We supply handling equipment to pressure-vessel works, where halls are crowded and cranes are busy. We need a driverless, battery-powered floor platform that moves heavy vessels and frames in any direction.

1. Payload 25 t, with its centre up to 80 mm to one side of the platform's middle.
2. Vessels are cylinders of 2.46 m diameter and at least 7 m long. They hang by their lugs in portal stands, the belly 655 mm above the floor, with 2.6 m clear between the legs. The platform drives in lengthwise, lifts the vessel at least 25 mm clear within 60 s, and can set it down again.
3. It also takes flat-footed frames set on top by crane. Their fittings hang up to 130 mm below the feet, in a strip 0.5 m wide and 2.5 m long.
4. Overall length at most 6.6 m, for our transfer bay.
5. Empty mass at most 8 t, so that our crane can lift it.
6. Loaded speed at least 0.4 m/s lengthwise, sideways and diagonally, and turning on the spot. It stops within 5 mm of a floor mark.
7. Indoor concrete, level, but up to 15 mm out of flat under the platform. The load must stay shared between all its supports.
8. Two hours of travel on one charge. Recharge within 10 h from our 48 V chargers, which give 120 A.
9. Radio control as well as automatic running. It stops for a person on any side, can be stopped by hand at every corner, and meets ISO 3691-4.
10. Six a year. Our shop cuts, welds and machines steel and has no foundry; outside suppliers are welcome. Aim for a build cost of 250,000 euros each.

---

**What 25 t means at the floor**

My mass budget is 6.0 t. A first sum of the pieces comes nearer 6.7 t, so I size the wheels for that: 31.7 t x 9.81 = 311 kN. The vessel case puts half the payload, 123 kN, on each of two supports. The crane case puts all of it on the deck.

**Moving sideways without steering**

Steered wheel units are the first option. A unit 670 x 560 sweeps a circle of 873 mm, so two abreast take 1.75 m of a 1.88 m frame. That leaves no room for girders or motors, and it needs four steering drives.

Mecanum wheels need no steering. Eight wheels of 500 mm in four twin units carry 311 / 8 = 39 kN each. Single wheels would put 78 kN on one roller.

Each wheel has eight rollers, 110 across and 256 long, at 45 degrees. The tread is polyurethane cast on a crowned steel core, 21 mm thick in the middle. The rollers run on needle bearings and float 0.5 mm between PTFE-faced washers, so tightening the pin cannot preload them.

**Four motors for eight wheels**

When the platform turns on the spot, the outer twin must run as 2730 to 2420 against the inner one. Keyed together they would skid. Eight drives would cure that, but double the motors, gearboxes and servo drives. So the inner wheel is driven, and the outer one runs free on a bronze bush and its own bearing.

- **Speed:** 3000 rpm through 120:1 gives 25 rpm, or 0.65 m/s. On a diagonal two of the four drives stand still, which leaves 0.65 / 1.41 = 0.46 m/s. A ratio of 160:1 would leave 0.35, short of the 0.4 asked.
- **Torque:** 9.55 N m x 120 x 0.86 = 990 N m per unit, against the gearbox's 1400. The peak is 1980 against 2800.
- **Need:** with an assumed rolling resistance of 3%, 9.3 kN / 4 x 0.25 m = 580 N m. On a diagonal the two working drives need 9.3 kN / 2 x 0.25 m / 1.41 = 820 N m each.
- **Key:** at peak torque, 72 kN on 124 x 4 mm of the hub's keyway side is 145 MPa, which C45 bears.

**Standing on a floor that is not flat**

Four rigid corners would unload one unit on a 15 mm error, because the treads give only about 4 mm. Springs would let the platform sink and lean under load. Instead, the front units bolt to the frame and the rear pair hang on a swing axle with one central pin. The frame then stands on three points.

The axle swings 0.83 degrees each way, which is 16 mm between units 1150 apart. Each unit also rocks 3 degrees on 60 mm trunnions, so both twins bear. The swing axle is two 30 mm plates joined by a tube. At the pivot bore each plate sees 38.9 kN x 575 mm, or 97 MPa.

**Lifting from 655 mm**

A lifting table over the wheels has 155 mm between wheel top and belly for its mechanism, deck and clearance. A jack with the needed stroke does not fit there. Beyond the wheels it can start 120 mm above the floor.

So a beam lies across each end on two jacks, with a dip of 1230 mm radius for the vessel. Lowered, the dip is well below deck level. Raised by 260, its bottom stands at 705 mm.

- **Pressure:** a jack carries 61 kN of payload and 2 kN of beam. On a 100 mm bore that is 80 bar, or 98 with 18 bar of losses. The relief valve is set at 140.
- **Time:** 260 mm at 5 mm/s is 52 s.
- **Beam:** with the load taken as a point at mid-span, 61.3 kN x 760 mm gives 63 MPa at the beam's middle.

The rods pass thrust only, through spherical bearings. Side loads go to a 79.3 mm column beside each jack, running in 160 mm of bronze bush. The lowered beams rest on set bolts in four corner brackets.

**A deck with a hole in it**

Two box girders, 500 mm wide, run the length of the frame, with a sunken bay between them. The bay is about 597 mm wide at its narrow ends and 2889 long, and its floor lies 160 below the pad tops, so hanging fittings fit. The battery lies under that floor.

Eight rubber pads stand 10 mm above the deck, higher than the cover screws. A rib under each large pad carries the deck over the cabinets.

**Plate, bar and bought parts**

At six a year, castings would need patterns that few platforms would share. The frame, beams, brackets, wheel-unit frames and jack bodies are S355 plate, bar and tube, cut and welded. Surfaces that must line up, such as bearing seats, pivot bores and trunnion seats, are machined after welding. The dowel holes of bearing caps and corner brackets are reamed with the parts screwed together.

Hubs are turned C45, and wheel discs are milled 6061 aluminium. Covers are embossed aluminium sheet, punched and, where they need an edge, bent. Motors, gearboxes, bearings, valves, battery, drives and safety devices are bought.

**Cables, hoses and stopping**

Cables and hoses run mainly inside the girders and cross each wheel well in a closed steel duct, 32 mm above the wheels. Sealed entries close the cable ways out of the electrical cabinets. Hoses feed a valve block at each end; steel pipes run on to the jacks, each with a burst valve.

Four scanners under the frame watch all sides at 88 mm. They, the four corner stop buttons and the radio act through a safety controller that removes drive torque, closes the brakes and shuts the valves.

**Assembly and service**

The frame is welded from the battery tray upward and closed by its decks. Wheel units are built on the bench and raised from below; four M20 bolts hold each one, so a worn unit comes out without opening the frame. Jacks and guides follow, then beams, cabinets, doors, battery and covers. Four tubes through the girder sides take the crane's gear.

**Check against the brief**

1. *25 t, 80 mm off centre:* to be tested. The front units alone take the offset: 245 kN x 80 / 1150 adds 17 kN to one unit, or 47 kN mean per wheel, with peaks near 61 as the contacts wander across the twins. I estimate 8.5 to 11.3 MPa on the tread even with a centred load, which is near its limit. One wheel must be proved on a rig, and the platform should not be parked loaded.
2. *Vessels:* met. The belly passes 50 mm above the end covers, 35 on a bad floor. The lift is 50 mm, about 30 after floor error and tyre squash, in 52 s. The width is 2320 mm.
3. *Frames with hanging fittings:* met for room, with 160 mm of depth, but missed for safe loading. A frame must stay clear of the discs on the beam ends, which stand 17 mm higher than the pads. The jacks cannot weigh a load on the deck, so the operator must centre it. His eye is not enough, as a load far to one side overloads a front unit and can tip the platform: the front units and the swing pin need load sensors, by which the safety controller warns the crane driver before the slings go slack, and bars travel. Where they read a front unit's load truly, how finely, and how they reach the safety controller have to be worked out, as all ten sockets of each input box are taken. The model below has neither these sensors nor the rolling thrust bearings under 6, and both hold up its release.
4. *Length:* met, 5915 mm.
5. *Mass:* met by estimate, 6.0 to 6.7 t; to be weighed.
6. *Speed:* met lengthwise, at 0.65 m/s, and it turns on the spot. By calculation the drives give 0.46 m/s diagonally, but four wheels then stand still on one roller each, loaded without a pause; whether tread and washers bear that heat has to be worked out. The two working drives then need 820 of their 990 N m each, so the wheel rig must also show a rolling resistance below 3.6%. Missed for long sideways runs: at 0.49 m/s, and more so at full speed, the rollers' thrust washers exceed their continuous rating, so sideways travel is for manoeuvring. Rolling thrust bearings must replace these washers; their life at full speed, their room between the discs and their own seals against grit have to be worked out. Stopping within 5 mm is to be tested, with stripe sensors and motor encoders.
7. *Floor:* met if 15 mm means one unit off the plane of the other three, where the swing allows 16. If it is the whole height difference, two opposite high corners can put one unit 30 mm off, and the gap that ends the swing must grow from 10 to 18 mm. The buyer has to say which.
8. *Energy:* met by calculation. 47 kWh against 13.9 kW with all four motors at rated current is 3.4 h. Charging takes 920 Ah / 120 A = 7.7 h, if the buyer confirms that his chargers suit LiFePO4 cells and the socket's wake-up contacts.
9. *Safety:* provided for, except the load sensors that are missing under 3; conformity to be tested. Two points are open before that: how people are kept from the 140 mm gaps beside a stand's legs, where the scanners' fields must shrink, and a sum for stability in a sideways emergency stop, with the vessel's centre 1.93 m up.
10. *Cost:* not costed; suppliers' prices and shop hours must be summed before release. Four drives, no specially made castings and bought mechanisms serve it.

One more trade-off: the beams overhang the axles by 725 mm, so about 162 kN on one beam alone would tip the platform if it weighs 6.0 t. The relief valve would allow that. The safety controller therefore stops a beam that takes 25 bar more than the other.

design.py (build123d, millimetres) builds the pieces and their assembly, and ends with product, the parts list, where each made piece names the folder of its shop programs. Part 1 of 5:

FILE: design.py
"""25 t omnidirectional transport platform: four twin mecanum bogies, two of them on a swing axle; two lifting beams on four jacks."""
import math
from collections import defaultdict
from functools import cache

from build123d import *


# Frame. x runs across, y along; plates are drawn where they stand in the +x, +y quarter.
DECK_Z, FRAME_Z = 600, 110
SKIN, WEB, THICK = 12, 15, 20  # plate thicknesses
UNDER_Z = DECK_Z - SKIN
FRAME_Y, SEAM_Y, BAY_Y, HATCH_Y = 2530, 1100, 1450, 1930
DECK_X, END_DECK_X, WALL_X, WEB_X, BAY_X = 948, 942, 940, 440, 435  # the deck stands further out over the doors
NOSING_R = 10
GIRDER_X = (WEB_X + WEB, WALL_X - SKIN)  # the room inside a side girder
BULKHEAD_Y, TRAY_Y = 920, 1200
DECK_RIB_X, DECK_RIB_H = 865, 80  # under each large pad, behind the door's lintel
DUCT_X, DUCT_Z, DUCT = 610, 532, (230, 70, 25)  # cable window in the bulkheads: width, height, corner radius
CHANNEL_X, CHANNEL_Z, CHANNEL, CHANNEL_WALL, CHANNEL_WINDOW = 620, 557, (200, 50), 3, (180, 34, 15)  # closed steel duct over each wheel well, and its window in the diaphragms
HOSE_TUBE_X, HOSE_TUBE, HOSE_WINDOW = 800, (80, 50), (60, 34, 15)  # keeps the front hoses out of the drive cabinet
RUN_Z, TRUNK_X, TRUNK_D, TRUNK_HOLE = 550, 680, 9, 20  # level of what runs through the ducts; the safety trunks
LINK_Y, LINK_Z, LINK = 845, 295, (100, 160, 25)  # cable way from girder to girder
MOTOR_DUCT_Y, NOSE_DUCT_Y, NOSE_DUCT_Z, NOSE_DUCT = 1548, 2440, 515, (110, 110, 25)  # cable ways from the girder to the motors and to the nose
LOOP_Y, LOOP_Z, LOOP = -200, 510, (200, 80, 35)  # opening for the battery's signal leads in the bay wall
ARCH_Z, MOTOR_NOTCH, BAY_PLATE_Z = 525, (230, 350), 420  # room for the wheels; for the motors: half width, top
NOSE_WINDOW, SHELF_LEVELS = (270, 470, 240, 140, 30), (140, 310)  # x, z, width, height, corner radius; shelves behind each jack
SLEEVE_Y, SLEEVE_Z, SLEEVE_D, SLEEVE_WALL, SLEEVE_PROUD = 1012, 242, 100, 15, 12
RIB_X, APRON_X, APRON_Y, APRON_Z = 100, 555, 2755, (130, 213)
APRON_SCREWS = [(x, 168) for x in (-490, -160, 160, 490)]

# Wheels. Each carries a mean 39 kN on one roller, and up to 50 kN as the twins' contacts wander across them
WHEEL_X, WHEEL_Y, WHEEL_R, TWIN = 575, 2000, 250, 155
ROLLERS, ROLLER_SKEW, ROLLER_R, ROLLER_END_R, ROLLER_HALF = 8, 45, 55, 36.3, 128  # the next roller takes over at 122 from the middle
ROLLER_PITCH_R, PHASE = WHEEL_R - ROLLER_R, 90 / ROLLERS  # from keyway to roller
CORE_D, CORE_END_D, CORE_BORE, CORE_HALF = 68, 52, 43, ROLLER_HALF + 0.5  # crowned: the tread is 21 thick in the middle and 10 at its edges
NEEDLE_BORE, NEEDLE_D, NEEDLE_W, NEEDLE_SEAT, NEEDLE_Z = 35, 45, 30, 44.98, 94  # NK 35/30 in N7 seats
ROLLER_SEAL_W, THRUST_WASHER, ROLLER_PLAY, ROLLER_SHIM = 4, (35.2, 54, 1.5), 0.5, 0.5  # the roller floats between its two washers, so nothing preloads the bearings
SLEEVE_MIDDLE_D, SLEEVE_SLOPE, SLEEVE_SHOULDER, SEAL_LIP = 41, 84, 90, 1.5  # the free lip is so much smaller than its race
THRUST_RING_T, THRUST_RING_BORE, THRUST_SPIGOT_D = 2, 35.6, NEEDLE_SEAT + 0.04  # a flanged ring in each end of the core gives the washer a full face
ROLLER_SEAL_D, ROLLER_SEAL_SEAT = 42, 41.98  # G 35 x 42 x 4, inside that ring
LUG_IN = CORE_HALF + THRUST_RING_T + THRUST_WASHER[2] + ROLLER_PLAY / 2  # faces of a disc's lug, along the pin
LUG_OUT = LUG_IN + 18
PIN_D, PIN_HEAD_D, PIN_HEAD_H, PIN_SOCKET, PIN_SOCKET_DEPTH = 20, 32, 7, 10, 6
PIN_SHOULDER, PIN_END, PIN_THREAD, PIN_PITCH, PIN_RELIEF = LUG_OUT - 4, LUG_OUT + 18, 16, 1.5, 3
ROLLER_POCKETS = ((56, 98), (45, LUG_IN))  # half width, floor along the pin
NUT_POCKET = 25
DISC_IN, DISC_OUT, DISC_R, SCALLOP_R, SCALLOP_DEPTH, LOBE_ANGLE = 72, 122, 238, 100, 16, 27
HUB_D, HUB_PILOT, HUB_WAIST_D, HUB_FLANGE = 190, 100, 95, 25
HUB_BOLT_R, HUB_BOLT_ANGLES = 74, range(45, 360, 90)
HUB_BOLTS = [(HUB_BOLT_R * math.cos(math.radians(a)), HUB_BOLT_R * math.sin(math.radians(a))) for a in HUB_BOLT_ANGLES]
DISC_FIXING = [(0, HUB_BOLT_R), (-HUB_BOLT_R, 0), (0, -HUB_BOLT_R)]  # holes that hold the disc on the mill
SHAFT_D, SHAFT_SCREW, CLAMP_GAP = 55, 14, 0.5  # shaft and hub end short of the washers that clamp the stack
KEY_W, KEY_H, KEY_L, KEY_DEPTH, KEY_TOP, KEYSEAT = 16, 10, 140, 6, 31.8, 15.96  # DIN 6885 A in a P9 seat
BEARING_BORE, BEARING_D, BEARING_W = 80, 140, 40  # BS2-2216-2RS
HUB_SHOULDER, HUB_END = TWIN - BEARING_W / 2, TWIN + BEARING_W / 2 - CLAMP_GAP
WASHER_D, WASHER_T, SPACER_BORE = 92, 10, SHAFT_D + 0.3
HUB_BOLT_SINK, SHAFT_TAP, CAP_TAP, COUNTERBORE, DOWEL_HOLE = 20, 24, 29, 33, 21
DISC_WASHER = (17, 30, 3)  # ISO 7089, 300 HV: it spreads a screw's preload on the aluminium
STUB_D, STUB_COLLAR, STUB_END, STUB_FLOOR = 70, 30, 65, 10  # the shaft's end cap, on which the outer twin runs free; places from the middle bearing
DOWEL_GRIP = 0.03  # a dowel is pressed into a hole reamed this much under its size

# Bogies
SEAT_T, SEAT_W, SEAT_LIP_D = 50, BEARING_W + 0.6, 126
CAP_R, CAP_HALF, CAP_BOLT_Y, CAP_DOWEL_Y, CAP_BOLT_SEAT, CAP_SHOULDER = 110, 135, 92, 120, 45, 77
BOGIE_X, BOGIE_Y, BOGIE_SIDE, BOGIE_DEPTH, WALL_HOLE = 2 * TWIN + SEAT_T / 2, 260, 20, 140, (190, 70)
PIVOT_Z, ROCK = WHEEL_R - BOGIE_DEPTH / 2, 3
TRUNNION_D, TRUNNION_PILOT, TRUNNION_COLLAR_D, TRUNNION_COLLAR, TRUNNION_L, TRUNNION_SHIM = 60, 50, 80, 18, 49, 2
BLOCK_Y, BLOCK_T, BLOCK_W, BLOCK_R, BLOCK_TOP, BLOCK_EAR, BLOCK_BOLT_X = 322, 50, 210, 57, 76, 40, 80
PIVOT_D, PIVOT_BALL_D, PIVOT_INNER_W, PIVOT_OUTER_W, PIVOT_SEAT, PIVOT_SHOULDER_D = 90, 80, 44, 36, 89.98, 82  # spherical plain bearing GE 60 in an M7 seat: it takes up 6 degrees
TRUNNION_SEAT, SEAT_Z = (225, 100, 40), PIVOT_Z + BLOCK_TOP  # the bogie's side meets its ends after 3 degrees
SEAT_STOCK, SEAT_GUSSET_X, SEAT_GUSSET_H = 5, 45, 200  # faced off the seats after welding; gussets over the front ones
ARM_T, ARM_ANGLE, ARM_L, ARM_BOLT, ARM_R, GEARBOX_BOLT_R = 12, 22.5, 175, 30, 100, 75
GEARBOX, GEARBOX_BARREL_D, GEARBOX_NOSE, RATIO = (180, 240, 210), 170, 290, 120
GEARBOX_A, OUTPUT_HALF = -(BOGIE_X + ARM_T + GEARBOX[0] / 2), GEARBOX[0] / 2 + 3  # its middle, along the axle from the trunnions
SHAFT_ENDS, SPACER_L = (GEARBOX_A - OUTPUT_HALF + CLAMP_GAP, STUB_END - STUB_FLOOR - CLAMP_GAP), -GEARBOX_A - OUTPUT_HALF - 2 * TWIN - BEARING_W / 2
MOTOR_SQUARE, MOTOR_PILOT, MOTOR_BOLT, MOTOR_SHAFT, MOTOR_L, BRAKE_L, ENCODER_L = 130, 110, 72.5 * math.sqrt(0.5), 22, 210, 55, 35
MOTOR_NM, MOTOR_RPM, GEAR_EFFICIENCY = 9.55, 3000, 0.86

# Swing axle: it carries the two rear bogies, so that all four bear on a floor that is out by 16 mm
SWING_Z, SWING_T, SWING_HALF, SWING_HALF_DEPTH, SWING_GAP = 465, 30, 630, 110, 10  # the gap between its seats and the diaphragms ends its swing
SWING_PIN_D, SWING_BUSH_D, SWING_TUBE_D, SWING_TUBE_WALL = 70, 80, 110, 10
SEAT_END = WHEEL_X + TRUNNION_SEAT[0] / 2
SWING = round(math.degrees(SWING_GAP / SEAT_END), 2)
RUB_PAD, RUB_AT, RUB_SCREW, RUB_PLAY = (80, 60, 10), (570, 340), 22, 1
WELL = BLOCK_Y + SWING_T / 2 + RUB_PAD[2] + RUB_PLAY  # from an axle to the frame's plates before and behind it
NOSE_Y = WHEEL_Y + WELL + THICK
BORING_HOLES = [(x, SWING_Z + z) for x in (-125, 125) for z in (-60, 60)]  # for the rig that bores the plates in line
KEEPER, KEEPER_SCREW, KEEPER_DEPTH, SWING_PIN_PROUD = (110, 35, 10), 35, 10, (5, 25)

# End beams, drawn about their own middle line
BEAM_Y, BEAM_Z, BEAM_HALF, BEAM_WEB_Y, BEAM_X = 2725, 605, 163, 143, 940
SADDLE_R, DIP_X, SEAM_GAP = 1230, 607, 6
DIP_ANGLE = math.degrees(math.asin(DIP_X / SADDLE_R))
SADDLE_Z = BEAM_Z + SADDLE_R * math.cos(math.radians(DIP_ANGLE))  # centre of the dip
TIP_Z, KNEE_X, BELLY_X, BELLY_Z, BELLY_INSET, BELLY_BEND = 364, 510, 300, 234, 10, 20
BELLY_END = 555  # short of the guides
EAR_X, EAR_HALF, EAR_T, EAR_R = 1160, 150, 25, 110
EAR_Z = BEAM_Z - EAR_T
GUSSET_Y, GUSSET_W, GUSSET_H = 136, 30, 190
PAD_D, PAD_T, PAD_BOSS_D, PAD_BOSS_T, PAD_SCREW_X, PAD_SEAT = 185, 14, 95, 8, 37, 4
PAD_SINK_D, PAD_HOLE_D = 35, 9
PAD_HOLES = [(x, y) for x in (-10, 10) for y in (-76, 76)]

# Corner brackets: the lowered beams rest on them
CORNER_X = 1052
BRACKET_PAD_Y, BRACKET_PAD_Z, BRACKET_PAD_T = 2295, (345, 580), 60
BRACKET_X = WALL_X + BRACKET_PAD_T
BRACKET_Y, BRACKET_BEVEL, RIB_T, RING_R = 2600, (60, 40), 25, 82
RIB_Z = (357.5, 437, 516.5)
BRACKET_BOLTS = [(y, 553) for y in (2325, 2385, 2445, 2505)] + [(y, z) for y in (2325, 2385, 2445) for z in (380, 472)]
BRACKET_DOWELS = [(2355, 426), (2415, 426)]
BRACKET_WEB_Y, BRACKET_WEB_W, POST_TAP = 2570, 75, 20
BRACKET_SLEEVE_D, BRACKET_SLEEVE_WALL, RIB_GAP = 100, 10, RIB_Z[1] - RIB_Z[0] - RIB_T  # ties the three ribs together under the rest
BRACKET_Z = RIB_Z[2] + RIB_T / 2  # top face of the ribs
STOP_BUTTON, STOP_LEAD = (1072, 2507), (2415, 485, 10)  # its lead goes in through bracket, pad and wall: y, z, hole
STOP_GLAND = (STOP_BUTTON[0] + 16, STOP_BUTTON[1] - 28, BRACKET_Z + 22)

# Jacks: double-acting, under the beams. Raised, a saddle stands 100 above the covers. 25 t needs 80 bar under the pistons.
JACK_X, STROKE, JACK_BAR, LOST_BAR = 760, 260, 140, 18  # the relief valve's setting, and what valves and seals take of it
BARREL_D, BASE_Z, BASE_T, BASE_R = 140, 120, 25, 25
BORE, ROD, BARREL_L, BORE_LEAD = 100, 80, 375, 6
MOUTH_D, MOUTH_L, MOUTH_CONE, RUN_OUT = 105, 57, 8, (101, 5)  # the rod's port opens into a mouth wider than the free seal; the hone runs out at the foot
WELD_BEVEL = 15  # at the barrel's foot: the weld that fills it holds the oil and carries the load
BARREL_Z = BASE_Z + BASE_T
GLAND_Z, PISTON_Z = BARREL_Z + BARREL_L, BARREL_Z + 2  # the beam meets its rests before the piston meets the base
GLAND_T, GLAND_PILOT, GLAND_BUSH_D, GLAND_BUSH_L, GLAND_SINK_D, GLAND_TAP = 28, 41, 85, 40, 14, 20
WIPER, WIPER_LAND_D, ROD_SEAL, GLAND_RING = (88, 21, 5), 86, (95, 4, 11), (100.2, -15, 4.15)  # grooves: diameter, from, width
GUIDE_RING, PISTON_SEAL = (95, 4, 30), (84.5, 38, 6.3)  # likewise
PISTON_H, STOP_COLLAR_D, STOP_COLLAR_H = 50, 94, GLAND_Z - GLAND_PILOT - STROKE - PISTON_Z
ROD_SEAT_X, ROD_SEAT_T, ROD_SEAT_HOLE, ROD_SINK_D, ROD_TAP, ROD_LEAD = (613, 840), 28, 24, 35, 26, 5
ROD_Z = BEAM_Z - SKIN - ROD_SEAT_T
ROD_BEARING, ROD_POCKET, ROD_WASHER = (25, 62, 22.5), 14, (28, 48, 1.5)  # GE 25 AW under a sliding washer: the rod passes on thrust alone
ROD_SCREW, ROD_SLACK = (20, 50, 16, 22), 0.5  # ISO 7379: shoulder, its length, thread, its length; the head stays clear of the seat until the rod pulls
ROD_FLOOR_Z = ROD_Z - ROD_WASHER[2] - ROD_BEARING[2]
JACK_BOLTS = [(61 * math.cos(math.radians(a + 22.5)), 61 * math.sin(math.radians(a + 22.5))) for a in range(0, 360, 45)]
R14, R14_PITCH, PORT_DRILL, PORT_TAP, OIL_WAY, ROD_PORT_Z = 13.16, 1.337, 11.5, 11, 10, GLAND_Z - GLAND_PILOT - 8  # ports Rc1/4
JACK_FLANGE, JACK_FLANGE_Z, JACK_RIB_X, JACK_RIB_Z = (370, 36), (135, 360), 45, (165, 355)  # one flange carries jack and guide
FLANGE_X, FLANGE_BOLTS = 700, [(x, z) for x in (-155, 155) for z in (225, 280, 333)]

# Guides: beside each jack a column runs in two bushes, and takes the beam's moments and side loads.
GUIDE_X, GUIDE_D, GUIDE_Z = 620, 110, (165, 530)
GUIDE_WALL, GUIDE_BUSH, GUIDE_RIB_X, GUIDE_RIB_Z = 12.5, (80, 90, 80), 30, (165, 340)  # the ribs' welds stay below the bushes
COLUMN_D, COLUMN_Z, SPIGOT_D, SPIGOT_L = 79.3, FRAME_Z, 70, 17  # its play lets a beam's two jacks differ by 6
HEAD_X, HEAD_HALF, HEAD_T = (570, 712), 110, 22  # the plate that bolts a column under the rod seat
HEAD_BOLTS = [(x - JACK_X, y) for x in (635, 690) for y in (-85, 85)]

# Tread plate: lugs embossed in plain sheet
TREAD, TREAD_BEND, LUG_PITCH, LUG_L, LUG_W, LUG_H = 3, 3, 40, 24, 4, 1.5
COVER_X, COVER_Y = 453, (1915, 2552)
COVER_SCREW_X, COVER_SCREW_Y = 444, (1960, 2480)
BAY_Z, FLOOR_X, FLOOR_SEAM, FLOOR_LIP, FLOOR_SCREW_X = 445, 434, 430, 30, 412
FLOOR_SCREW_Y = (380, 480, 1400)
LEAD_HOLE = (365, 170, 44, 90)  # x, y, width, length
STEP_X, STEP_Y = 300, 1490
STEP_SCREWS = [(COVER_SCREW_X, 470), (COVER_SCREW_X, 1050), (330, 1478)]
LEDGE = (40, 6)
GUARD_X, GUARD_Y, GUARD_Z, GUARD_SCREW = (1012, 1141), (2670, 2868), (28, 537), 200
POST_W, POST_T, POST_Z = 120, 10, (40, 535)
POST_X, POST_Y = GUARD_X[0] + POST_W / 2, GUARD_Y[1] - TREAD - POST_T
RUBBER, BIG_PAD, SMALL_PAD, PAD_X, BIG_PAD_Y, SMALL_PAD_Y, PAD_INSET = 10, (428, 802), (270, 285), 704, 419, 1706, 16
PAD_PLATE, PAD_HEAD_HOLE = 2, 11  # a large pad is bonded on a plate, and the heads of its screws lie 5 under the rubber
PAD_SCREWS = [((i / 3 - 0.5) * (BIG_PAD[0] - 2 * PAD_INSET), (j / 6 - 0.5) * (BIG_PAD[1] - 2 * PAD_INSET)) for i in range(4) for j in range(7) if i in (0, 3) or j in (0, 6)]

# Rails
SIDE_RAIL, SIDE_RAIL_WALL, SIDE_RAIL_Y, SIDE_RAIL_Z, SIDE_RAIL_GAP = 30, 2, 2520, 126, 20
SIDE_RAIL_SCREWS, SIDE_LAMPS, SIDE_RAIL_FEED = (-2480, -1680, -835, 0, 835, 1680, 2480), (-2187, -688, 688, 2187), (-500, 5)
END_RAIL, END_RAIL_WALL, END_RAIL_X, END_RAIL_Y, END_RAIL_Z, RETURN_L = 35, 3, 1090, 192.5, 254, 46
RAIL_LUG_X, RAIL_LUG, RAIL_SCREW_Z, END_LAMPS, END_RAIL_HOLES = 238, (40, 30), 8, (-722, 0, 722), (-1065, -362, 362, 1065)
RAIL_BOX_X, RAIL_BOX, RAIL_BOX_HOLE, RAIL_TAP = 465, (120, 85, 70), 12, 11
RAIL_ACCESS, RIVET_HOLE = 9, 7  # for a screw's head to pass the outer wall; for an M5 rivet nut

# Doors, drawn about the middle of their outer face
DOOR_Y, DOOR_Z, DOOR, DOOR_T, DOOR_GAP, WINDOW, OPENING = 446, 355, (868, 424), 3, 4, (748, 322), (812, 380)
DOOR_X = WALL_X + DOOR_GAP + DOOR_T
SEAL, SEAL_W, SEAL_WALL, SEAL_H = (852, 414), 8, 0.8, DOOR_GAP + 0.2  # a soft lip, drawn as the wall bends it
PAN_T, PAN_DEPTH, HINGE_Y, LOCK = 2, 25, 125, (385, 177)
HINGE_L, HINGE_D, HINGE_PIN, HINGE_LIFT, HINGE_RING = 80, 14, 8, 29, 1  # weld-on bullet hinge 14 x 80
VENT_SCREWS = [(x, y) for x in (-420, 0, 420) for y in (-202, 202)]
VENT_SLOT, VENT_PITCH = (190, 22), (230, 62)
DISPLAY, FILTER, ISOLATOR, METER, INLET = (170, 125), (135, 125), (66, 66), (85, 50), (95, 60)
DOOR_UNITS = {  # what each door's pan carries: name, x, y
    "Control pan": [("Display", -235, 78), ("Filter fan", 255, 80), ("Filter fan", 255, -88), ("Key switch", -125, 105), ("Push button", -55, 45),
                    ("Sounder", -45, -125), ("Aerial", -290, -40), ("Pilot lamp", 165, 30), ("Pilot lamp", 165, -120), ("Pilot lamp", -345, 35)],
    "Power pan": [("Isolator", -245, -5), ("Battery meter", 275, 115), *[("Pilot lamp", -335, y) for y in (55, 90, 125)]],
    "Drive pan": [("Filter fan", 0, 80), ("Filter fan", 0, -80), ("Charging socket", 310, 115)]}
FACIAS = {"Display": DISPLAY, "Filter fan": FILTER, "Isolator": ISOLATOR, "Battery meter": METER, "Charging socket": INLET}
FACIA_SCREW, FACIA_RIM, BUTTON_HOLE = 7, 14, 22.5
STRIP, STRIP_AT, STRIP_PITCH = (110, 25, 20), (-160, -130), 9  # terminal strip behind each door

# Equipment
PANEL, PANEL_T, PANEL_Y, PANEL_Z, PANEL_GAP = (680, 290), 5, 430, 325, 20
PANEL_SCREWS = [(x, y) for x in (-320, 320) for y in (-125, 125)]
CASES = {  # width, height, depth of the units that are screwed on by two ears
    "Servo drive": (125, 200, 110), "Vehicle controller": (150, 120, 70), "Safety controller": (110, 120, 100), "Radio receiver": (70, 90, 80), "Safety relay": (80, 100, 115),
    "Main fuse": (90, 70, 70), "Contactor": (90, 110, 90), "Distribution block": (220, 80, 75), "Converter": (110, 180, 55),
    "Input box": (150, 90, 50), "Stripe sensor": (90, 110, 45), "Stroke sensor": (45, 30, 70)}
EAR = 9  # from a case to its screws
PANEL_UNITS = {
    "Drive panel": [("Servo drive", x, -10) for x in (-225, -75, 75, 225)],
    "Control panel": [("Vehicle controller", -220, 0), ("Safety controller", -70, 0), ("Radio receiver", 35, 0), ("Safety relay", 117, 0)],
    "Power panel": [("Main fuse", -285, 45), ("Contactor", -180, -10), ("Contactor", -80, -10), ("Distribution block", 88, -10), ("Converter", 265, -10)]}
BOARD, BOARD_T, BOARD_AT, BOARD_GAP = (130, 70), 1.6, (230, 0), 10
BOARD_SCREWS = [(x, y) for x in (-59, 59) for y in (-29, 29)]
BOARD_PLUGS = {"supply": -44, "vehicle": -23, "power unit": 1, "fans": 22, "lamps": 40}  # along its upper edge
BATTERY = (760, 1200, 285)
BATTERY_BOLTS = [(x, y) for x in (-300, 300) for y in (-630, 630)]
VALVE_Z, VALVE_SCREWS, PIPE_Y = 345, [(x, y) for x in (-55, 55) for y in (-60, 60)], 2543
INPUT_BOX_AT, NOSE_RUN, HOSE_D, HOSE_X = (280, 300), 2488, 15, (674, 692)  # where leads cross the nose; hoses DN8, and where they run over the wheels
SCANNER_X, SCANNER_Z, SCANNER_PLATE, SHELF = 860, 200, 6, (120, 170, 68)  # one under each end and one under each side: they scan at 88, below frame, bogies and aprons
SHELF_SCREWS, SCANNER_SCREWS, SCANNER_Y = [(-42, 50), (42, 50)], [(-40, 140), (40, 140)], 115
STRIPE_Z, STROKE_SENSOR_AT = 168, (470, 250)

# Cable entries: they seal every window that leads out of the three electrical cabinets, and grip the leads. Ways: across, up, diameter
ENTRY_T, ENTRY_RIM, ENTRY_EAR, ENTRY_SCREW = 12, 8, 24, (13, 22)
MOTOR_CABLE_D, FEED_D, PUMP_CABLE_D, CHARGE_D = 24, 25, 22, 26  # over the sheath: 3 x 25 mm2 screened, 2 x 35, 2 x 25, 2 x 35 with wake-up cores
SIGNAL_WAYS = {"stop": (-30, 45, 9), "fans": (-15, 45, 6), "lamps": (0, 45, 3), "bus": (15, 45, 7), "starter": (30, 45, 7), "interlock": (0, 15, 6)}
MOTOR_WAYS = {"left motor": (9, -15, MOTOR_CABLE_D), "left encoder": (35, -15, 10), "right motor": (-43, 15, MOTOR_CABLE_D), "right encoder": (-17, 15, 10)}
FEEDS = ("drive 1", "drive 2", "drive 3", "drive 4", "pump")
ENTRIES = {  # window, its middle in the plate, the side of the plate that the entry lies on, ways
    "Bay entry": (LOOP, (WEB_X + WEB / 2, LOOP_Y, LOOP_Z), (1, 0, 0), {"data": (-30, 10, 20), "pilot": (70, -15, 8)}),
    "Control entry": (LINK, (WEB_X + WEB / 2, -LINK_Y, LINK_Z), (-1, 0, 0), SIGNAL_WAYS),
    "Drive entry": (LINK, (-WEB_X - WEB / 2, -LINK_Y, LINK_Z), (1, 0, 0), {**SIGNAL_WAYS, "charge": (20, -45, CHARGE_D)}),
    "Power entry": (LINK, (WEB_X + WEB / 2, LINK_Y, LINK_Z), (-1, 0, 0),
                    {"drive 1": (-22, -57, FEED_D), "drive 2": (22, -57, FEED_D), "drive 3": (-22, -19, FEED_D), "drive 4": (22, -19, FEED_D), "pump": (-22, 19, PUMP_CABLE_D),
                     "minus": (-22, 57, 20), "plus": (22, 57, 20)}),
    "Motor entry": (DUCT, (-DUCT_X, -BULKHEAD_Y, DUCT_Z), (0, 1, 0), MOTOR_WAYS),
    "Feed entry": (DUCT, (-DUCT_X, 0, DUCT_Z), (0, 1, 0),
                   {**MOTOR_WAYS, "drive 1": (39, 15, FEED_D), "drive 2": (9, 15, FEED_D), "drive 3": (-65, -15, FEED_D), "drive 4": (-95, -15, FEED_D), "starter": (100, 0, 7), "lamps": (-95, 15, 3)})}

LOW = (Align.CENTER, Align.CENTER, Align.MIN)
HIGH = (Align.CENTER, Align.CENTER, Align.MAX)
CUT = Mode.SUBTRACT
PITCH = {3: 0.5, 4: 0.7, 5: 0.8, 6: 1, 8: 1.25, 10: 1.5, 12: 1.75, 16: 2, 20: 2.5}
SINK = 2.25  # a countersink for ISO 10642, in thread diameters
CLEAR = {3: 3.4, 4: 4.5, 5: 5.5, 6: 6.6, 8: 9, 10: 11, 12: 13.5, 16: 17.5, 20: 22}


def sin(a):
    return math.sin(math.radians(a))


def cos(a):
    return math.cos(math.radians(a))


# ---------------------------------------------------------------- features
def span(x0, x1, y0, y1, r=0, mode=Mode.ADD):
    """A rectangle between two corners, in the open sketch."""
    window((x0 + x1) / 2, (y0 + y1) / 2, x1 - x0, y1 - y0, r, mode)


def window(x, y, w, h, r=0, mode=CUT):
    with Locations((x, y)):
        RectangleRounded(w, h, r, mode=mode) if r else Rectangle(w, h, mode=mode)


def rounds(points, d, mode=CUT):
    with Locations(*points):
        Circle(d / 2, mode=mode)


def taps(holes):
    """Tapped or drilled through holes (x, y, d), in the open sketch."""
    for d in sorted({h[2] for h in holes}):
        rounds([h[:2] for h in holes if h[2] == d], d)


def outline(*points):
    area = sum(a[0] * b[1] - b[0] * a[1] for a, b in zip(points, points[1:] + points[:1]))
    Polygon(*(points if area > 0 else points[::-1]), align=None)


def block(x0, x1, y0, y1, z0, z1, mode=Mode.ADD):
    with Locations((x0, y0, z0)):
        Box(x1 - x0, y1 - y0, z1 - z0, align=Align.MIN, mode=mode)


def rod(at, way, d, length, mode=Mode.ADD):
    with Locations(Plane(at, z_dir=way)):
        Cylinder(d / 2, length, align=LOW, mode=mode)


def turned(*points):
    """A solid of revolution about z, from (diameter, z) points."""
    with BuildSketch(Plane.XZ) as section:
        outline(*[(d / 2, z) for d, z in points])
    revolve(section.sketch, Axis.Z)


def blind_tap(at, way, d, depth):
    """A thread to depth, with the tap drill's hole three pitches deeper."""
    core = d - PITCH[d]
    deep = depth + 3 * PITCH[d]
    rod(at, way, d, depth, CUT)
    blind_hole(at, way, core, deep)


def blind_hole(at, way, d, depth):
    rod(at, way, d, depth, CUT)
    with Locations(Plane(Vector(at) + Vector(way) * depth, z_dir=way)):
        Cone(d / 2, 0, 0.3 * d, align=LOW, mode=CUT)


def countersink(at, way, d):
    """For an ISO 10642 screw."""
    with Locations(Plane(at, z_dir=way)):
        Cone(SINK * d / 2, CLEAR[d] / 2, (SINK * d - CLEAR[d]) / 2, align=LOW, mode=CUT)


def flange(way, edge, lo, hi, reach, t, r, neck=0):
    """A square bend from a sheet that lies on z = 0. way: (x, y) out of the sheet; edge: the flange's outer face; lo to hi along the bend; reach: z of its end."""
    out = Vector(*way, 0)
    along = Vector(abs(way[1]), abs(way[0]), 0)
    root, up = edge - r - t, reach > 0
    centre = r + t if up else -r
    with BuildSketch(Plane(along * lo, x_dir=out, z_dir=out.cross(Vector(0, 0, 1)))) as section:
        with Locations((root, centre)):
            Circle(r + t)
            Circle(r, mode=CUT)
        span(root, edge + 1, *((-1, centre) if up else (centre, t + 1)), mode=Mode.INTERSECT)
        span(edge - t, edge, *sorted((centre, reach)))
        if neck:
            span(root - neck, root, 0, t)
    extrude(section.sketch, amount=hi - lo, dir=along)


def lugs(face, u0, u1, v0, v1, clear=()):
    """Places of the tread lugs on a face, in a field clear of the points (u, v, distance)."""
    nu, nv = int((u1 - u0) // LUG_PITCH) + 1, int((v1 - v0) // LUG_PITCH) + 1
    spots = [((u0 + u1) / 2 + (i - (nu - 1) / 2) * LUG_PITCH, (v0 + v1) / 2 + (j - (nv - 1) / 2) * LUG_PITCH, 45 + 90 * ((i + j) % 2)) for i in range(nu) for j in range(nv)]
    return [face.location * Location((u, v, 0), a) for u, v, a in spots if all(math.hypot(u - c[0], v - c[1]) > c[2] for c in clear)]


def lug(at):
    """A flat-topped lug with sides at 45 degrees."""
    long, wide = LUG_L + 2 * LUG_H, LUG_W + 2 * LUG_H
    return Solid.make_wedge(long, LUG_H, wide, LUG_H, LUG_H, long - LUG_H, wide - LUG_H, Plane(at * Pos(-long / 2, wide / 2, 0) * Rot(90, 0, 0)))


def emboss(spots):
    add(Compound([lug(at) for at in spots]), clean=False)
    add(Compound([lug(at * Pos(0, 0, -TREAD)) for at in spots]), clean=False, mode=CUT)


# ---------------------------------------------------------------- frame
def ears(name, x, y):
    """The two screws of a cased unit."""
    return [(x, y + way * (CASES[name][1] / 2 + EAR)) for way in (-1, 1)]


def entry_screws(size, x=0, y=0):
    """The four screws of a cable entry, beyond the two short ends of its window."""
    (w, h, _), (out, apart) = size, ENTRY_SCREW
    u, v = (w / 2 + out, apart) if w > h else (apart, h / 2 + out)
    return [(x + s * u, y + t * v) for s in (-1, 1) for t in (-1, 1)]


CENTRE_DECK_TAPS = [(PAD_X + x, s * (BIG_PAD_Y + y), 5) for s in (-1, 1) for x, y in PAD_SCREWS] + [(x, s * y, 6) for s in (-1, 1) for x, y in STEP_SCREWS[:2]]
END_DECK_TAPS = [(COVER_SCREW_X, y, 6) for y in COVER_SCREW_Y]
CROSS_DECK_TAPS = [(s * STEP_SCREWS[2][0], STEP_SCREWS[2][1], 6) for s in (-1, 1)]
CENTRE_WALL_TAPS = [(y, SIDE_RAIL_Z, 8) for y in SIDE_RAIL_SCREWS if abs(y) < SEAM_Y] + [(x - DOOR_Y, DOOR_Z + y, 6) for x, y in VENT_SCREWS]
WALL_FEED = (SIDE_RAIL_FEED[0], SIDE_RAIL_Z + SIDE_RAIL_FEED[1], 9)
END_WALL_TAPS = [(y, SIDE_RAIL_Z, 8) for y in SIDE_RAIL_SCREWS if y > SEAM_Y]
PANEL_TAPS = [(s * PANEL_Y + x, PANEL_Z + y, 8) for s in (-1, 1) for x, y in PANEL_SCREWS]
DRIVE_WEB_TAPS = PANEL_TAPS + [(*at, 5) for at in entry_screws(LINK, -LINK_Y, LINK_Z)]
CONTROL_WEB_TAPS = DRIVE_WEB_TAPS + [(*at, 5) for at in entry_screws(LINK, LINK_Y, LINK_Z) + entry_screws(LOOP, LOOP_Y, LOOP_Z)]
DRIVE_BULKHEAD_TAPS = [(*at, 5) for at in entry_screws(DUCT, DUCT_X, DUCT_Z)]
KEEPER_Z = SWING_Z + SWING_PIN_D / 2 - KEEPER_DEPTH + KEEPER[1] / 2
SCANNER_TAPS = [(SCANNER_X + x, SCANNER_Z + z, 8) for x, z in SHELF_SCREWS]
NOSE_CROSS_TAPS = ([(x, VALVE_Z + y, 8) for x, y in VALVE_SCREWS] + [(x, SCANNER_Z + z, 8) for x, z in SHELF_SCREWS] + [(x, y, 5) for x, y in ears("Input box", *INPUT_BOX_AT)]
                   + [(s * KEEPER_SCREW, KEEPER_Z, 10) for s in (-1, 1)])
GIRDER_END_TAPS = [(FLANGE_X + x, z, 20) for x, z in FLANGE_BOLTS] + [(x, z, 5) for x, z in ears("Stroke sensor", *STROKE_SENSOR_AT)]
TRAY_TAPS = [(x, y, 12) for x, y in BATTERY_BOLTS]
NOSE_PLATE_TAPS = [(x, z, 6) for x, z in APRON_SCREWS] + [(y, STRIPE_Z, 5) for _, y in ears("Stripe sensor", 0, 0)]
BRACKET_PAD_TAPS = [(y, z, 20) for y, z in BRACKET_BOLTS]


@cache
def make_centre_deck():
    with BuildPart() as p:
        with BuildSketch():
            span(BAY_X, DECK_X, -SEAM_Y, SEAM_Y)
            taps(CENTRE_DECK_TAPS)
        extrude(amount=SKIN / 2, both=True)
    return p.part


@cache
def make_end_deck():
    with BuildPart() as p:
        with BuildSketch():
            span(BAY_X, END_DECK_X, SEAM_Y, FRAME_Y - THICK)
            taps(END_DECK_TAPS)
        extrude(amount=SKIN / 2, both=True)
    return p.part


@cache
def make_deck_nosing():  # the rounded end of a girder's deck
    with BuildPart() as p:
        Box(END_DECK_X - BAY_X, THICK, SKIN)
        fillet(p.edges().filter_by(Axis.X).group_by(Axis.Z)[-1].sort_by(Axis.Y)[-1], NOSING_R)
    return p.part


@cache
def make_cross_deck():
    with BuildPart() as p:
        with BuildSketch():
            span(-BAY_X, BAY_X, BAY_Y, HATCH_Y)
            taps(CROSS_DECK_TAPS)
        extrude(amount=SKIN / 2, both=True)
    return p.part


@cache
def make_centre_wall():
    with BuildPart() as p:
        with BuildSketch():
            span(-SEAM_Y, SEAM_Y, FRAME_Z, UNDER_Z)
            for s in (-1, 1):
                window(s * DOOR_Y, DOOR_Z + 2, *OPENING, 10)
                rounds([(s * SLEEVE_Y, SLEEVE_Z)], SLEEVE_D)
            taps([*CENTRE_WALL_TAPS, WALL_FEED])
        extrude(amount=SKIN / 2, both=True)
    return p.part


@cache
def make_end_wall():
    with BuildPart() as p:
        with BuildSketch():
            span(SEAM_Y, FRAME_Y, FRAME_Z, UNDER_Z)
            taps([*END_WALL_TAPS, STOP_LEAD])
        extrude(amount=SKIN / 2, both=True)
    return p.part


def centre_web(lead_opening, holes):
    with BuildPart() as p:
        with BuildSketch():
            span(-SEAM_Y, SEAM_Y, FRAME_Z, UNDER_Z)
            for s in (-1, 1):
                window(s * LINK_Y, LINK_Z, *LINK)
            if lead_opening:
                window(LOOP_Y, LOOP_Z, *LOOP)
            taps(holes)
        extrude(amount=WEB / 2, both=True)
    return p.part


@cache
def make_control_web():
    return centre_web(True, CONTROL_WEB_TAPS)


@cache
def make_drive_web():
    return centre_web(False, DRIVE_WEB_TAPS)


@cache
def make_end_web():  # arched over the wheels
    with BuildPart() as p:
        with BuildSketch():
            span(SEAM_Y, FRAME_Y - THICK, FRAME_Z, UNDER_Z)
            span(WHEEL_Y - WELL, WHEEL_Y + WELL, 0, ARCH_Z, 30, CUT)
            for y in (MOTOR_DUCT_Y, NOSE_DUCT_Y):
                window(y, NOSE_DUCT_Z, *NOSE_DUCT)
        extrude(amount=WEB / 2, both=True)
    return p.part


@cache
def make_cabinet_floor():
    with BuildPart() as p:
        with BuildSketch():
            span(*GIRDER_X, -SEAM_Y, SEAM_Y)
        extrude(amount=SKIN / 2, both=True)
    return p.part


@cache
def make_battery_tray():
    with BuildPart() as p:
        with BuildSketch():
            span(-WEB_X, WEB_X, -TRAY_Y, TRAY_Y)
            rounds([(0, -950), (0, 950)], 60)
            taps(TRAY_TAPS)
        extrude(amount=SKIN / 2, both=True)
    return p.part


def bulkhead(windows, holes=()):  # welded in all round
    with BuildPart() as p:
        with BuildSketch() as plate:
            span(*GIRDER_X, FRAME_Z + SKIN, UNDER_Z)
            chamfer(plate.vertices(), 10)  # the girder's long welds fill these corners
            for opening in windows:
                window(*opening)
            taps(holes)
        extrude(amount=SKIN / 2, both=True)
    return p.part


@cache
def make_bulkhead():
    return bulkhead([(DUCT_X, DUCT_Z, *DUCT)])


@cache
def make_end_bulkhead():
    return bulkhead([], [(TRUNK_X, RUN_Z, TRUNK_HOLE)])


@cache
def make_drive_bulkhead():
    return bulkhead([(DUCT_X, DUCT_Z, *DUCT), (HOSE_TUBE_X, CHANNEL_Z, *HOSE_WINDOW)], DRIVE_BULKHEAD_TAPS)


@cache
def make_deck_rib():  # carries the deck over a cabinet, from bulkhead to bulkhead
    with BuildPart() as p:
        with BuildSketch():
            span(SKIN / 2, BULKHEAD_Y - SKIN / 2, UNDER_Z - DECK_RIB_H, UNDER_Z)
        extrude(amount=WEB / 2, both=True)
    return p.part


HOSE_TUBE_HALF = (BULKHEAD_Y - SKIN) / 2


def box_section(size, half):
    with BuildPart() as p:
        with BuildSketch():
            RectangleRounded(*size, CHANNEL_WALL)
            Rectangle(*[side - 2 * CHANNEL_WALL for side in size], mode=CUT)
        extrude(amount=half, both=True)
    return p.part


@cache
def make_hose_tube():
    return box_section(HOSE_TUBE, HOSE_TUBE_HALF)


@cache
def make_cable_duct():  # carries trunk, scanner lead and hoses 32 above the wheels
    return box_section(CHANNEL, WELL)


def diaphragm(holes):  # stands on a trunnion seat, or stops the swing axle
    with BuildPart() as p:
        with BuildSketch():
            span(*GIRDER_X, FRAME_Z, UNDER_Z)
            span(0, SEAT_END + 5, 0, SEAT_Z + TRUNNION_SEAT[2], mode=CUT)
            window(CHANNEL_X, CHANNEL_Z, *CHANNEL_WINDOW)
            taps(holes)
        extrude(amount=THICK / 2, both=True)
    return p.part


@cache
def make_diaphragm():
    return diaphragm([])


@cache
def make_scanner_diaphragm():
    return diaphragm(SCANNER_TAPS)


@cache
def make_bay_plate():  # closes the bay above the motors
    with BuildPart() as p:
        with BuildSketch():
            span(-WEB_X, WEB_X, BAY_PLATE_Z, UNDER_Z)
        extrude(amount=WEB / 2, both=True)
    return p.part


def cross_outline(stock=0):
    span(-WEB_X, WEB_X, FRAME_Z, UNDER_Z)
    span(-MOTOR_NOTCH[0], MOTOR_NOTCH[0], 0, MOTOR_NOTCH[1], 30, CUT)
    rounds([(0, SWING_Z)], SWING_PIN_D - 2 * stock)


@cache
def make_cross_plate():  # notched for the two motors; alike at both ends, though only the rear one takes a pin
    with BuildPart() as p:
        with BuildSketch():
            cross_outline()
            rounds(BORING_HOLES, CLEAR[8])
        extrude(amount=THICK / 2, both=True)
    return p.part


def nose_cross_outline(stock=0):
    x, *rest = NOSE_WINDOW
    span(-WEB_X, WEB_X, FRAME_Z, UNDER_Z)
    for s in (-1, 1):
        window(s * x, *rest)
    rounds([(0, SWING_Z)], SWING_PIN_D - 2 * stock)


@cache
def make_nose_cross_plate():
    with BuildPart() as p:
        with BuildSketch():
            nose_cross_outline()
            rounds(BORING_HOLES, CLEAR[8])
            taps(NOSE_CROSS_TAPS)
        extrude(amount=THICK / 2, both=True)
    return p.part


@cache
def make_girder_end():
    with BuildPart() as p:
        with BuildSketch():
            span(WEB_X, GIRDER_X[1], FRAME_Z, UNDER_Z)
            taps(GIRDER_END_TAPS)
        extrude(amount=THICK / 2, both=True)
    return p.part


@cache
def make_girder_shelf():  # two of them take a jack's moment into the girder
    with BuildPart() as p:
        with BuildSketch() as plate:
            span(*GIRDER_X, NOSE_Y, FRAME_Y - THICK)
            chamfer(plate.vertices(), 15)  # clears the upright welds
            span(0, SEAT_END + 5, 0, NOSE_Y + 10, mode=CUT)  # lets the bogie's seat pass
        extrude(amount=SKIN / 2, both=True)
    return p.part


@cache
def make_nose_rib():
    with BuildPart() as p:
        with BuildSketch():
            outline((NOSE_Y, FRAME_Z), (2450, FRAME_Z), (2500, APRON_Z[0]), (APRON_Y - SKIN, APRON_Z[0]), (APRON_Y - SKIN, APRON_Z[1] - 5), (2520, APRON_Z[1] - 5), (2520, 330), (2385, UNDER_Z), (NOSE_Y, UNDER_Z))
        extrude(amount=SKIN / 2, both=True)
    return p.part


@cache
def make_nose_plate():
    with BuildPart() as p:
        with BuildSketch():
            span(-APRON_X + 20, APRON_X - 20, APRON_Z[0], APRON_Z[1] - 5)
            taps(NOSE_PLATE_TAPS)
        extrude(amount=SKIN / 2, both=True)
    return p.part


NOSE_BAR = (20, 25)


@cache
def make_nose_bar():
    with BuildPart() as p:
        Box(2 * BAY_X, *NOSE_BAR)
    return p.part


LEDGE_TAPS = [s * y for s in (-1, 1) for y in FLOOR_SCREW_Y]


@cache
def make_ledge():
    leg, t = LEDGE
    with BuildPart() as p:
        block(0, leg, 0, t, -BAY_Y, BAY_Y)
        block(0, t, 0, leg, -BAY_Y, BAY_Y)
        for z in LEDGE_TAPS:
            rod((WEB_X - FLOOR_SCREW_X, 0, z), (0, 1, 0), 6, t, CUT)
    return p.part


SLEEVE_L = WALL_X + SLEEVE_PROUD - GIRDER_X[0]


@cache
def make_lifting_sleeve():
    with BuildPart() as p:
        Cylinder(SLEEVE_D / 2, SLEEVE_L, align=LOW)
        Cylinder(SLEEVE_D / 2 - SLEEVE_WALL, SLEEVE_L, align=LOW, mode=CUT)
    return p.part


@cache
def make_bracket_pad():
    with BuildPart() as p:
        with BuildSketch():
            span(BRACKET_PAD_Y, FRAME_Y, *BRACKET_PAD_Z)
            taps([*BRACKET_PAD_TAPS, STOP_LEAD])
            rounds(BRACKET_DOWELS, 16)
        extrude(amount=BRACKET_PAD_T / 2, both=True)
    return p.part


def trunnion_seat(high):  # a bogie's two are faced in one plane after welding
    with BuildPart() as p:
        with BuildSketch():
            Rectangle(*TRUNNION_SEAT[:2])
            rounds([(-BLOCK_BOLT_X, 0), (BLOCK_BOLT_X, 0)], 20)
        extrude(amount=high)
        blind_hole((0, 0, 0), (0, 0, 1), 12, DOWEL_HOLE)
    return p.part


@cache
def make_trunnion_seat():
    return trunnion_seat(TRUNNION_SEAT[2])


@cache
def make_seat_gusset():  # props the part of a seat that stands out from its diaphragm
    reach = WELL - BLOCK_Y + TRUNNION_SEAT[1] / 2
    with BuildPart() as p:
        with BuildSketch():
            outline((0, 10), (10, 0), (reach, 0), (reach, 15), (15, SEAT_GUSSET_H), (0, SEAT_GUSSET_H))
        extrude(amount=WEB / 2, both=True)
    return p.part


# ---------------------------------------------------------------- swing axle
SWING_SEAT_T = TRUNNION_SEAT[2] - SWING_GAP
RUB_SCREWS = [(-RUB_SCREW, 0), (RUB_SCREW, 0)]
SWING_TAPS = [(s * RUB_AT[0] + x, RUB_AT[1], 6) for s in (-1, 1) for x, _ in RUB_SCREWS]


@cache
def make_swing_seat():
    return trunnion_seat(SWING_SEAT_T)


def swing_outline(stock=0):
    foot, low, high = SEAT_Z + SWING_SEAT_T, SWING_Z - SWING_HALF_DEPTH, SWING_Z + SWING_HALF_DEPTH
    half = [(260, low), (SEAT_END - TRUNNION_SEAT[0], foot), (SWING_HALF, foot), (SWING_HALF, foot + 90), (260, high)]
    outline(*half, *[(-x, z) for x, z in half[::-1]])
    rounds([(0, SWING_Z)], SWING_BUSH_D - 2 * stock)


@cache
def make_swing_plate():
    with BuildPart() as p:
        with BuildSketch():
            swing_outline()
            rounds(BORING_HOLES, CLEAR[8])
            taps(SWING_TAPS)
        extrude(amount=SWING_T / 2, both=True)
    return p.part


SWING_TUBE_HALF = BLOCK_Y - SWING_T / 2


@cache
def make_swing_tube():  # makes the two plates swing as one against the drives' torque
    with BuildPart() as p:
        Cylinder(SWING_TUBE_D / 2, 2 * SWING_TUBE_HALF)
        Cylinder(SWING_TUBE_D / 2 - SWING_TUBE_WALL, 2 * SWING_TUBE_HALF, mode=CUT)
    return p.part


SWING_PIN_ENDS, SWING_RUN_D = (-WELL - THICK - SWING_PIN_PROUD[0], WELL + THICK + SWING_PIN_PROUD[1]), SWING_PIN_D - 0.08
KEEPER_SLOT = (WELL + THICK - 0.3, WELL + THICK + KEEPER[2] + 0.3)


@cache
def make_swing_pin():
    with BuildPart() as p:
        lo, hi = SWING_PIN_ENDS
        turned((0, lo), (SWING_RUN_D - 0.8, lo), (SWING_RUN_D, lo + 0.4), (SWING_RUN_D, hi - 0.4), (SWING_RUN_D - 0.8, hi), (0, hi))
        block(SWING_PIN_D / 2 - KEEPER_DEPTH - 0.3, SWING_PIN_D, -SWING_PIN_D, SWING_PIN_D, *KEEPER_SLOT, CUT)
    return p.part

KEEPER_SCREWS = [(-KEEPER_SCREW, 0), (KEEPER_SCREW, 0)]


@cache
def make_pin_keeper():
    with BuildPart() as p:
        with BuildSketch():
            RectangleRounded(*KEEPER[:2], 3)
            rounds(KEEPER_SCREWS, CLEAR[10])
        extrude(amount=KEEPER[2])
    return p.part


@cache
def make_rub_pad():  # passes traction from the swing axle to the diaphragm; faced to its play once the pin is in
    with BuildPart() as p:
        with BuildSketch():
            RectangleRounded(*RUB_PAD[:2], 5)
            rounds(RUB_SCREWS, CLEAR[6])
        extrude(amount=RUB_PAD[2])
        for x, y in RUB_SCREWS:
            countersink((x, y, RUB_PAD[2]), (0, 0, -1), 6)
    return p.part


# ---------------------------------------------------------------- mecanum wheel
@cache
def make_roller_core():  # its crown is blasted and primed for the tyre
    with BuildPart() as p:
        with BuildSketch(Plane.XZ):
            with BuildLine():
                ThreePointArc((CORE_END_D / 2, -CORE_HALF), (CORE_D / 2, 0), (CORE_END_D / 2, CORE_HALF))
                Polyline((CORE_END_D / 2, CORE_HALF), (CORE_BORE / 2, CORE_HALF), (CORE_BORE / 2, -CORE_HALF), (CORE_END_D / 2, -CORE_HALF))
            make_face()
        revolve(axis=Axis.Z)
        for s in (-1, 1):
            rod((0, 0, s * NEEDLE_Z), (0, 0, s), NEEDLE_SEAT, CORE_HALF, CUT)
        chamfer([e for e in p.edges().filter_by(GeomType.CIRCLE) if abs(e.radius - NEEDLE_SEAT / 2) < 0.01 and abs(e.arc_center.Z) > CORE_HALF - 0.1], 0.5)
    return p.part


def crown_radius(rise, half):
    return (half ** 2 + rise ** 2) / (2 * rise)


CORE_CROWN = crown_radius((CORE_D - CORE_END_D) / 2, CORE_HALF)
TYRE_EDGE_R = CORE_D / 2 - CORE_CROWN + math.sqrt(CORE_CROWN ** 2 - ROLLER_HALF ** 2)  # the core, under the tread's edge


@cache
def make_roller_tyre():  # cross-linked polyurethane rubber of 95 Shore A, hot-cast on its core in a split mould
    with BuildPart() as p:
        with BuildSketch(Plane.XZ):
            with BuildLine():
                tread = ThreePointArc((ROLLER_END_R, -ROLLER_HALF), (ROLLER_R, 0), (ROLLER_END_R, ROLLER_HALF))
                bond = ThreePointArc((TYRE_EDGE_R, -ROLLER_HALF), (CORE_D / 2, 0), (TYRE_EDGE_R, ROLLER_HALF))
                Line(tread @ 0, bond @ 0)
                Line(tread @ 1, bond @ 1)
            make_face()
        revolve(axis=Axis.Z)
    return p.part


RACE_D, SLEEVE_HALF = NEEDLE_BORE - 0.02, LUG_IN - ROLLER_SHIM / 2
SLEEVE_END = [(SLEEVE_MIDDLE_D, SLEEVE_SLOPE), (RACE_D, SLEEVE_SHOULDER), (RACE_D, SLEEVE_HALF - 0.5), (RACE_D - 1, SLEEVE_HALF), (PIN_D + 1, SLEEVE_HALF), (PIN_D, SLEEVE_HALF - 0.5)]


@cache
def make_roller_sleeve():  # the roller's axle and the needles' inner race; the pin's nut clamps it alone between the discs
    with BuildPart() as p:
        turned(*SLEEVE_END, *[(d, -z) for d, z in SLEEVE_END[::-1]])
    return p.part


THRUST_SPIGOT = [(THRUST_SPIGOT_D - 0.6, -ROLLER_SEAL_W), (THRUST_SPIGOT_D, 0.5 - ROLLER_SEAL_W), (THRUST_SPIGOT_D, 0), (THRUST_WASHER[1], 0)]
SEAL_SEAT = [(ROLLER_SEAL_SEAT + 0.6, -ROLLER_SEAL_W), (ROLLER_SEAL_SEAT, 0.5 - ROLLER_SEAL_W), (ROLLER_SEAL_SEAT, 0), (THRUST_RING_BORE, 0)]


@cache
def make_thrust_ring():  # pressed in to its flange; its ground face passes traction, and the weight's share along the roller, to the washer's PTFE side
    with BuildPart() as p:
        turned(*THRUST_SPIGOT, (THRUST_WASHER[1], THRUST_RING_T), (THRUST_RING_BORE, THRUST_RING_T), *SEAL_SEAT[::-1])
    return p.part


@cache
def make_roller_seal():
    with BuildPart() as p:
        turned((ROLLER_SEAL_D, 0), (ROLLER_SEAL_D, ROLLER_SEAL_W), (NEEDLE_BORE + 1, ROLLER_SEAL_W), (NEEDLE_BORE - SEAL_LIP, ROLLER_SEAL_W - 1), (NEEDLE_BORE + 3, 0))
    return p.part


PIN_SHANK_D, PIN_RELIEF_D = PIN_D - 0.06, PIN_THREAD - 2.4
PIN_TOP = LUG_OUT + PIN_HEAD_H
PIN_LAND = 99
PIN_WAIST = [(PIN_SHANK_D, PIN_LAND), (PIN_D - 0.6, PIN_LAND - 3), (PIN_D - 0.6, 3 - PIN_LAND), (PIN_SHANK_D, -PIN_LAND)]  # it bears only at the sleeve's ends


@cache
def make_roller_pin():
    with BuildPart() as p:
        turned((0, PIN_TOP), (PIN_HEAD_D - 2, PIN_TOP), (PIN_HEAD_D, PIN_TOP - 1), (PIN_HEAD_D, LUG_OUT), (PIN_SHANK_D - 0.6, LUG_OUT), (PIN_SHANK_D - 0.6, LUG_OUT - 2), (PIN_SHANK_D, LUG_OUT - 2),
               *PIN_WAIST, (PIN_SHANK_D, 0.5 - PIN_SHOULDER), (PIN_SHANK_D - 1, -PIN_SHOULDER), (PIN_RELIEF_D, -PIN_SHOULDER), (PIN_RELIEF_D, -PIN_SHOULDER - PIN_RELIEF), (PIN_THREAD, -PIN_SHOULDER - PIN_RELIEF),
               (PIN_THREAD, 1.2 - PIN_END), (PIN_THREAD - 2.4, -PIN_END), (0, -PIN_END))
        blind_hole((0, 0, PIN_TOP), (0, 0, -1), PIN_SOCKET, PIN_SOCKET_DEPTH + 3)
        with BuildSketch(Plane.XY.offset(PIN_TOP)):
            RegularPolygon(PIN_SOCKET / 2 + 0.05, 6, major_radius=False)
        extrude(amount=-PIN_SOCKET_DEPTH, mode=CUT)
    return p.part


def roller_plane(hand, k):
    """Roller k of a wheel whose axle is z: x points away from the axle, z along the pin."""
    return Plane(Rot(0, 0, 360 / ROLLERS * k) * Plane((ROLLER_PITCH_R, 0, 0), x_dir=(1, 0, 0), z_dir=(0, hand * sin(ROLLER_SKEW), cos(ROLLER_SKEW))).location)


def disc_outline(hand):
    """The lobed rim, in the open sketch."""
    Circle(DISC_R)
    with PolarLocations(DISC_R - SCALLOP_DEPTH + SCALLOP_R, ROLLERS, hand * (LOBE_ANGLE + 180 / ROLLERS)):
        Circle(SCALLOP_R, mode=CUT)


def wheel_disc(hand):
    with BuildPart() as p:
        with BuildSketch(Plane.XY.offset(DISC_IN)):
            disc_outline(hand)
            Circle(HUB_PILOT / 2, mode=CUT)
            rounds(HUB_BOLTS, CLEAR[16])
            rounds([(HUB_BOLT_R, 0)], 12)
            rounds(DISC_FIXING, CLEAR[6])
        extrude(amount=DISC_OUT - DISC_IN)
        for x, y in HUB_BOLTS:
            rod((x, y, DISC_OUT), (0, 0, -1), COUNTERBORE, HUB_BOLT_SINK, CUT)
        pins = [roller_plane(hand, k) for k in range(ROLLERS)]
        for half, floor, depth in [(*pocket, -90) for pocket in ROLLER_POCKETS] + [(NUT_POCKET, LUG_OUT, 70)]:  # pockets open to the rim
            with BuildSketch(*[pin.offset(floor) for pin in pins]):
                Circle(half)
                span(0, 60, -half, half)
            extrude(amount=depth, mode=CUT)
        with Locations(*[pin.offset(LUG_IN) for pin in pins]):
            Cylinder(PIN_D / 2, LUG_OUT - LUG_IN, align=LOW, mode=CUT)
    return p.part


@cache
def make_left_wheel_disc():
    return wheel_disc(-1)


@cache
def make_right_wheel_disc():
    return wheel_disc(1)


HUB_JOURNAL, HUB_PILOT_D, HUB_WAIST = BEARING_BORE + 0.02, HUB_PILOT - 0.07, DISC_IN - HUB_FLANGE  # m5, f7
HUB_TAPS = [(HUB_BOLT_R * cos(a + PHASE), HUB_BOLT_R * sin(a + PHASE)) for a in HUB_BOLT_ANGLES]
HUB_DOWEL = (HUB_BOLT_R * cos(PHASE), HUB_BOLT_R * sin(PHASE))


def hub_side(journal, stock=0):
    """One end of the hub, from its flange out: (diameter, distance); stock is left for grinding."""
    end, seat = HUB_END if journal else HUB_SHOULDER, HUB_JOURNAL + stock
    side = [(HUB_D, DISC_IN - 1), (HUB_D - 2, DISC_IN), (HUB_PILOT_D, DISC_IN), (HUB_PILOT_D, DISC_OUT - 1), (HUB_PILOT_D - 2, DISC_OUT), (WASHER_D, DISC_OUT), (WASHER_D, HUB_SHOULDER)]
    return side + [(seat, HUB_SHOULDER), (seat, end - 1 - stock / 2), (HUB_JOURNAL - 2, end)] * journal + [(SHAFT_D + 2, end), (SHAFT_D - stock, end - 1 - stock / 2)]


HUB_MIDDLE = [(HUB_D, -HUB_WAIST), (HUB_WAIST_D, -HUB_WAIST), (HUB_WAIST_D, HUB_WAIST), (HUB_D, HUB_WAIST)]


def disc_fixings():
    for s in (-1, 1):
        for x, y in HUB_TAPS:
            rod((x, y, s * DISC_IN), (0, 0, -s), 16, HUB_FLANGE, CUT)
        rod((*HUB_DOWEL, s * DISC_IN), (0, 0, -s), 12 - DOWEL_GRIP, HUB_FLANGE, CUT)


@cache
def make_wheel_hub():
    with BuildPart() as p:
        turned(*HUB_MIDDLE, *hub_side(True), *[(d, -z) for d, z in hub_side(False)[::-1]])
        block(0, KEY_TOP, -KEY_W / 2, KEY_W / 2, -HUB_SHOULDER, HUB_END, CUT)
        disc_fixings()
    return p.part


IDLE_BUSH_L = SWING_T
IDLE_SEAT = [(SWING_BUSH_D + 1, DISC_OUT), (SWING_BUSH_D, DISC_OUT - 0.5), (SWING_BUSH_D, DISC_OUT - IDLE_BUSH_L), (STUB_D + 4, DISC_OUT - IDLE_BUSH_L), (STUB_D + 4, TWIN - STUB_END - 4)]


@cache
def make_idle_hub():  # the outer twin only carries: on a turn it runs 13% faster than the driven one, and neither skids
    with BuildPart() as p:
        turned(*HUB_MIDDLE, *hub_side(True)[:-2], (0, HUB_END), (0, -IDLE_SEAT[-1][1]), *[(d, -z) for d, z in (hub_side(False)[:5] + IDLE_SEAT)[::-1]])
        for y in (-SHAFT_SCREW, SHAFT_SCREW):
            blind_tap((0, y, HUB_END), (0, 0, -1), 10, SHAFT_TAP)
        disc_fixings()
    return p.part


STUB_ROOT, STUB_RUN_D = CLAMP_GAP - BEARING_W / 2, STUB_D - 0.08
STUB_SEAT = [(HUB_JOURNAL - 2, STUB_ROOT), (HUB_JOURNAL, STUB_ROOT + 1), (HUB_JOURNAL, BEARING_W / 2), (WASHER_D, BEARING_W / 2)]
STUB_NOSE = [(WASHER_D, STUB_COLLAR), (STUB_RUN_D, STUB_COLLAR), (STUB_RUN_D, STUB_END - 1), (STUB_RUN_D - 2, STUB_END)]
STUB_BORE = [(SHAFT_D + 2, STUB_ROOT), (SHAFT_D, STUB_ROOT + 1), (SHAFT_D, STUB_END - STUB_FLOOR)]


@cache
def make_shaft_cap():  # carries the middle bearing and clamps it against the driven hub; the idle hub's bush runs on its nose
    with BuildPart() as p:
        turned(*STUB_SEAT, *STUB_NOSE, (0, STUB_END), (0, STUB_END - STUB_FLOOR), *STUB_BORE[::-1])
        for y in (-SHAFT_SCREW, SHAFT_SCREW):
            rod((0, y, STUB_END), (0, 0, -1), CLEAR[10], STUB_FLOOR, CUT)
            countersink((0, y, STUB_END), (0, 0, -1), 10)
    return p.part


KEYS = (GEARBOX_A, -TWIN)
SHAFT_RUN_D = SHAFT_D - 0.05
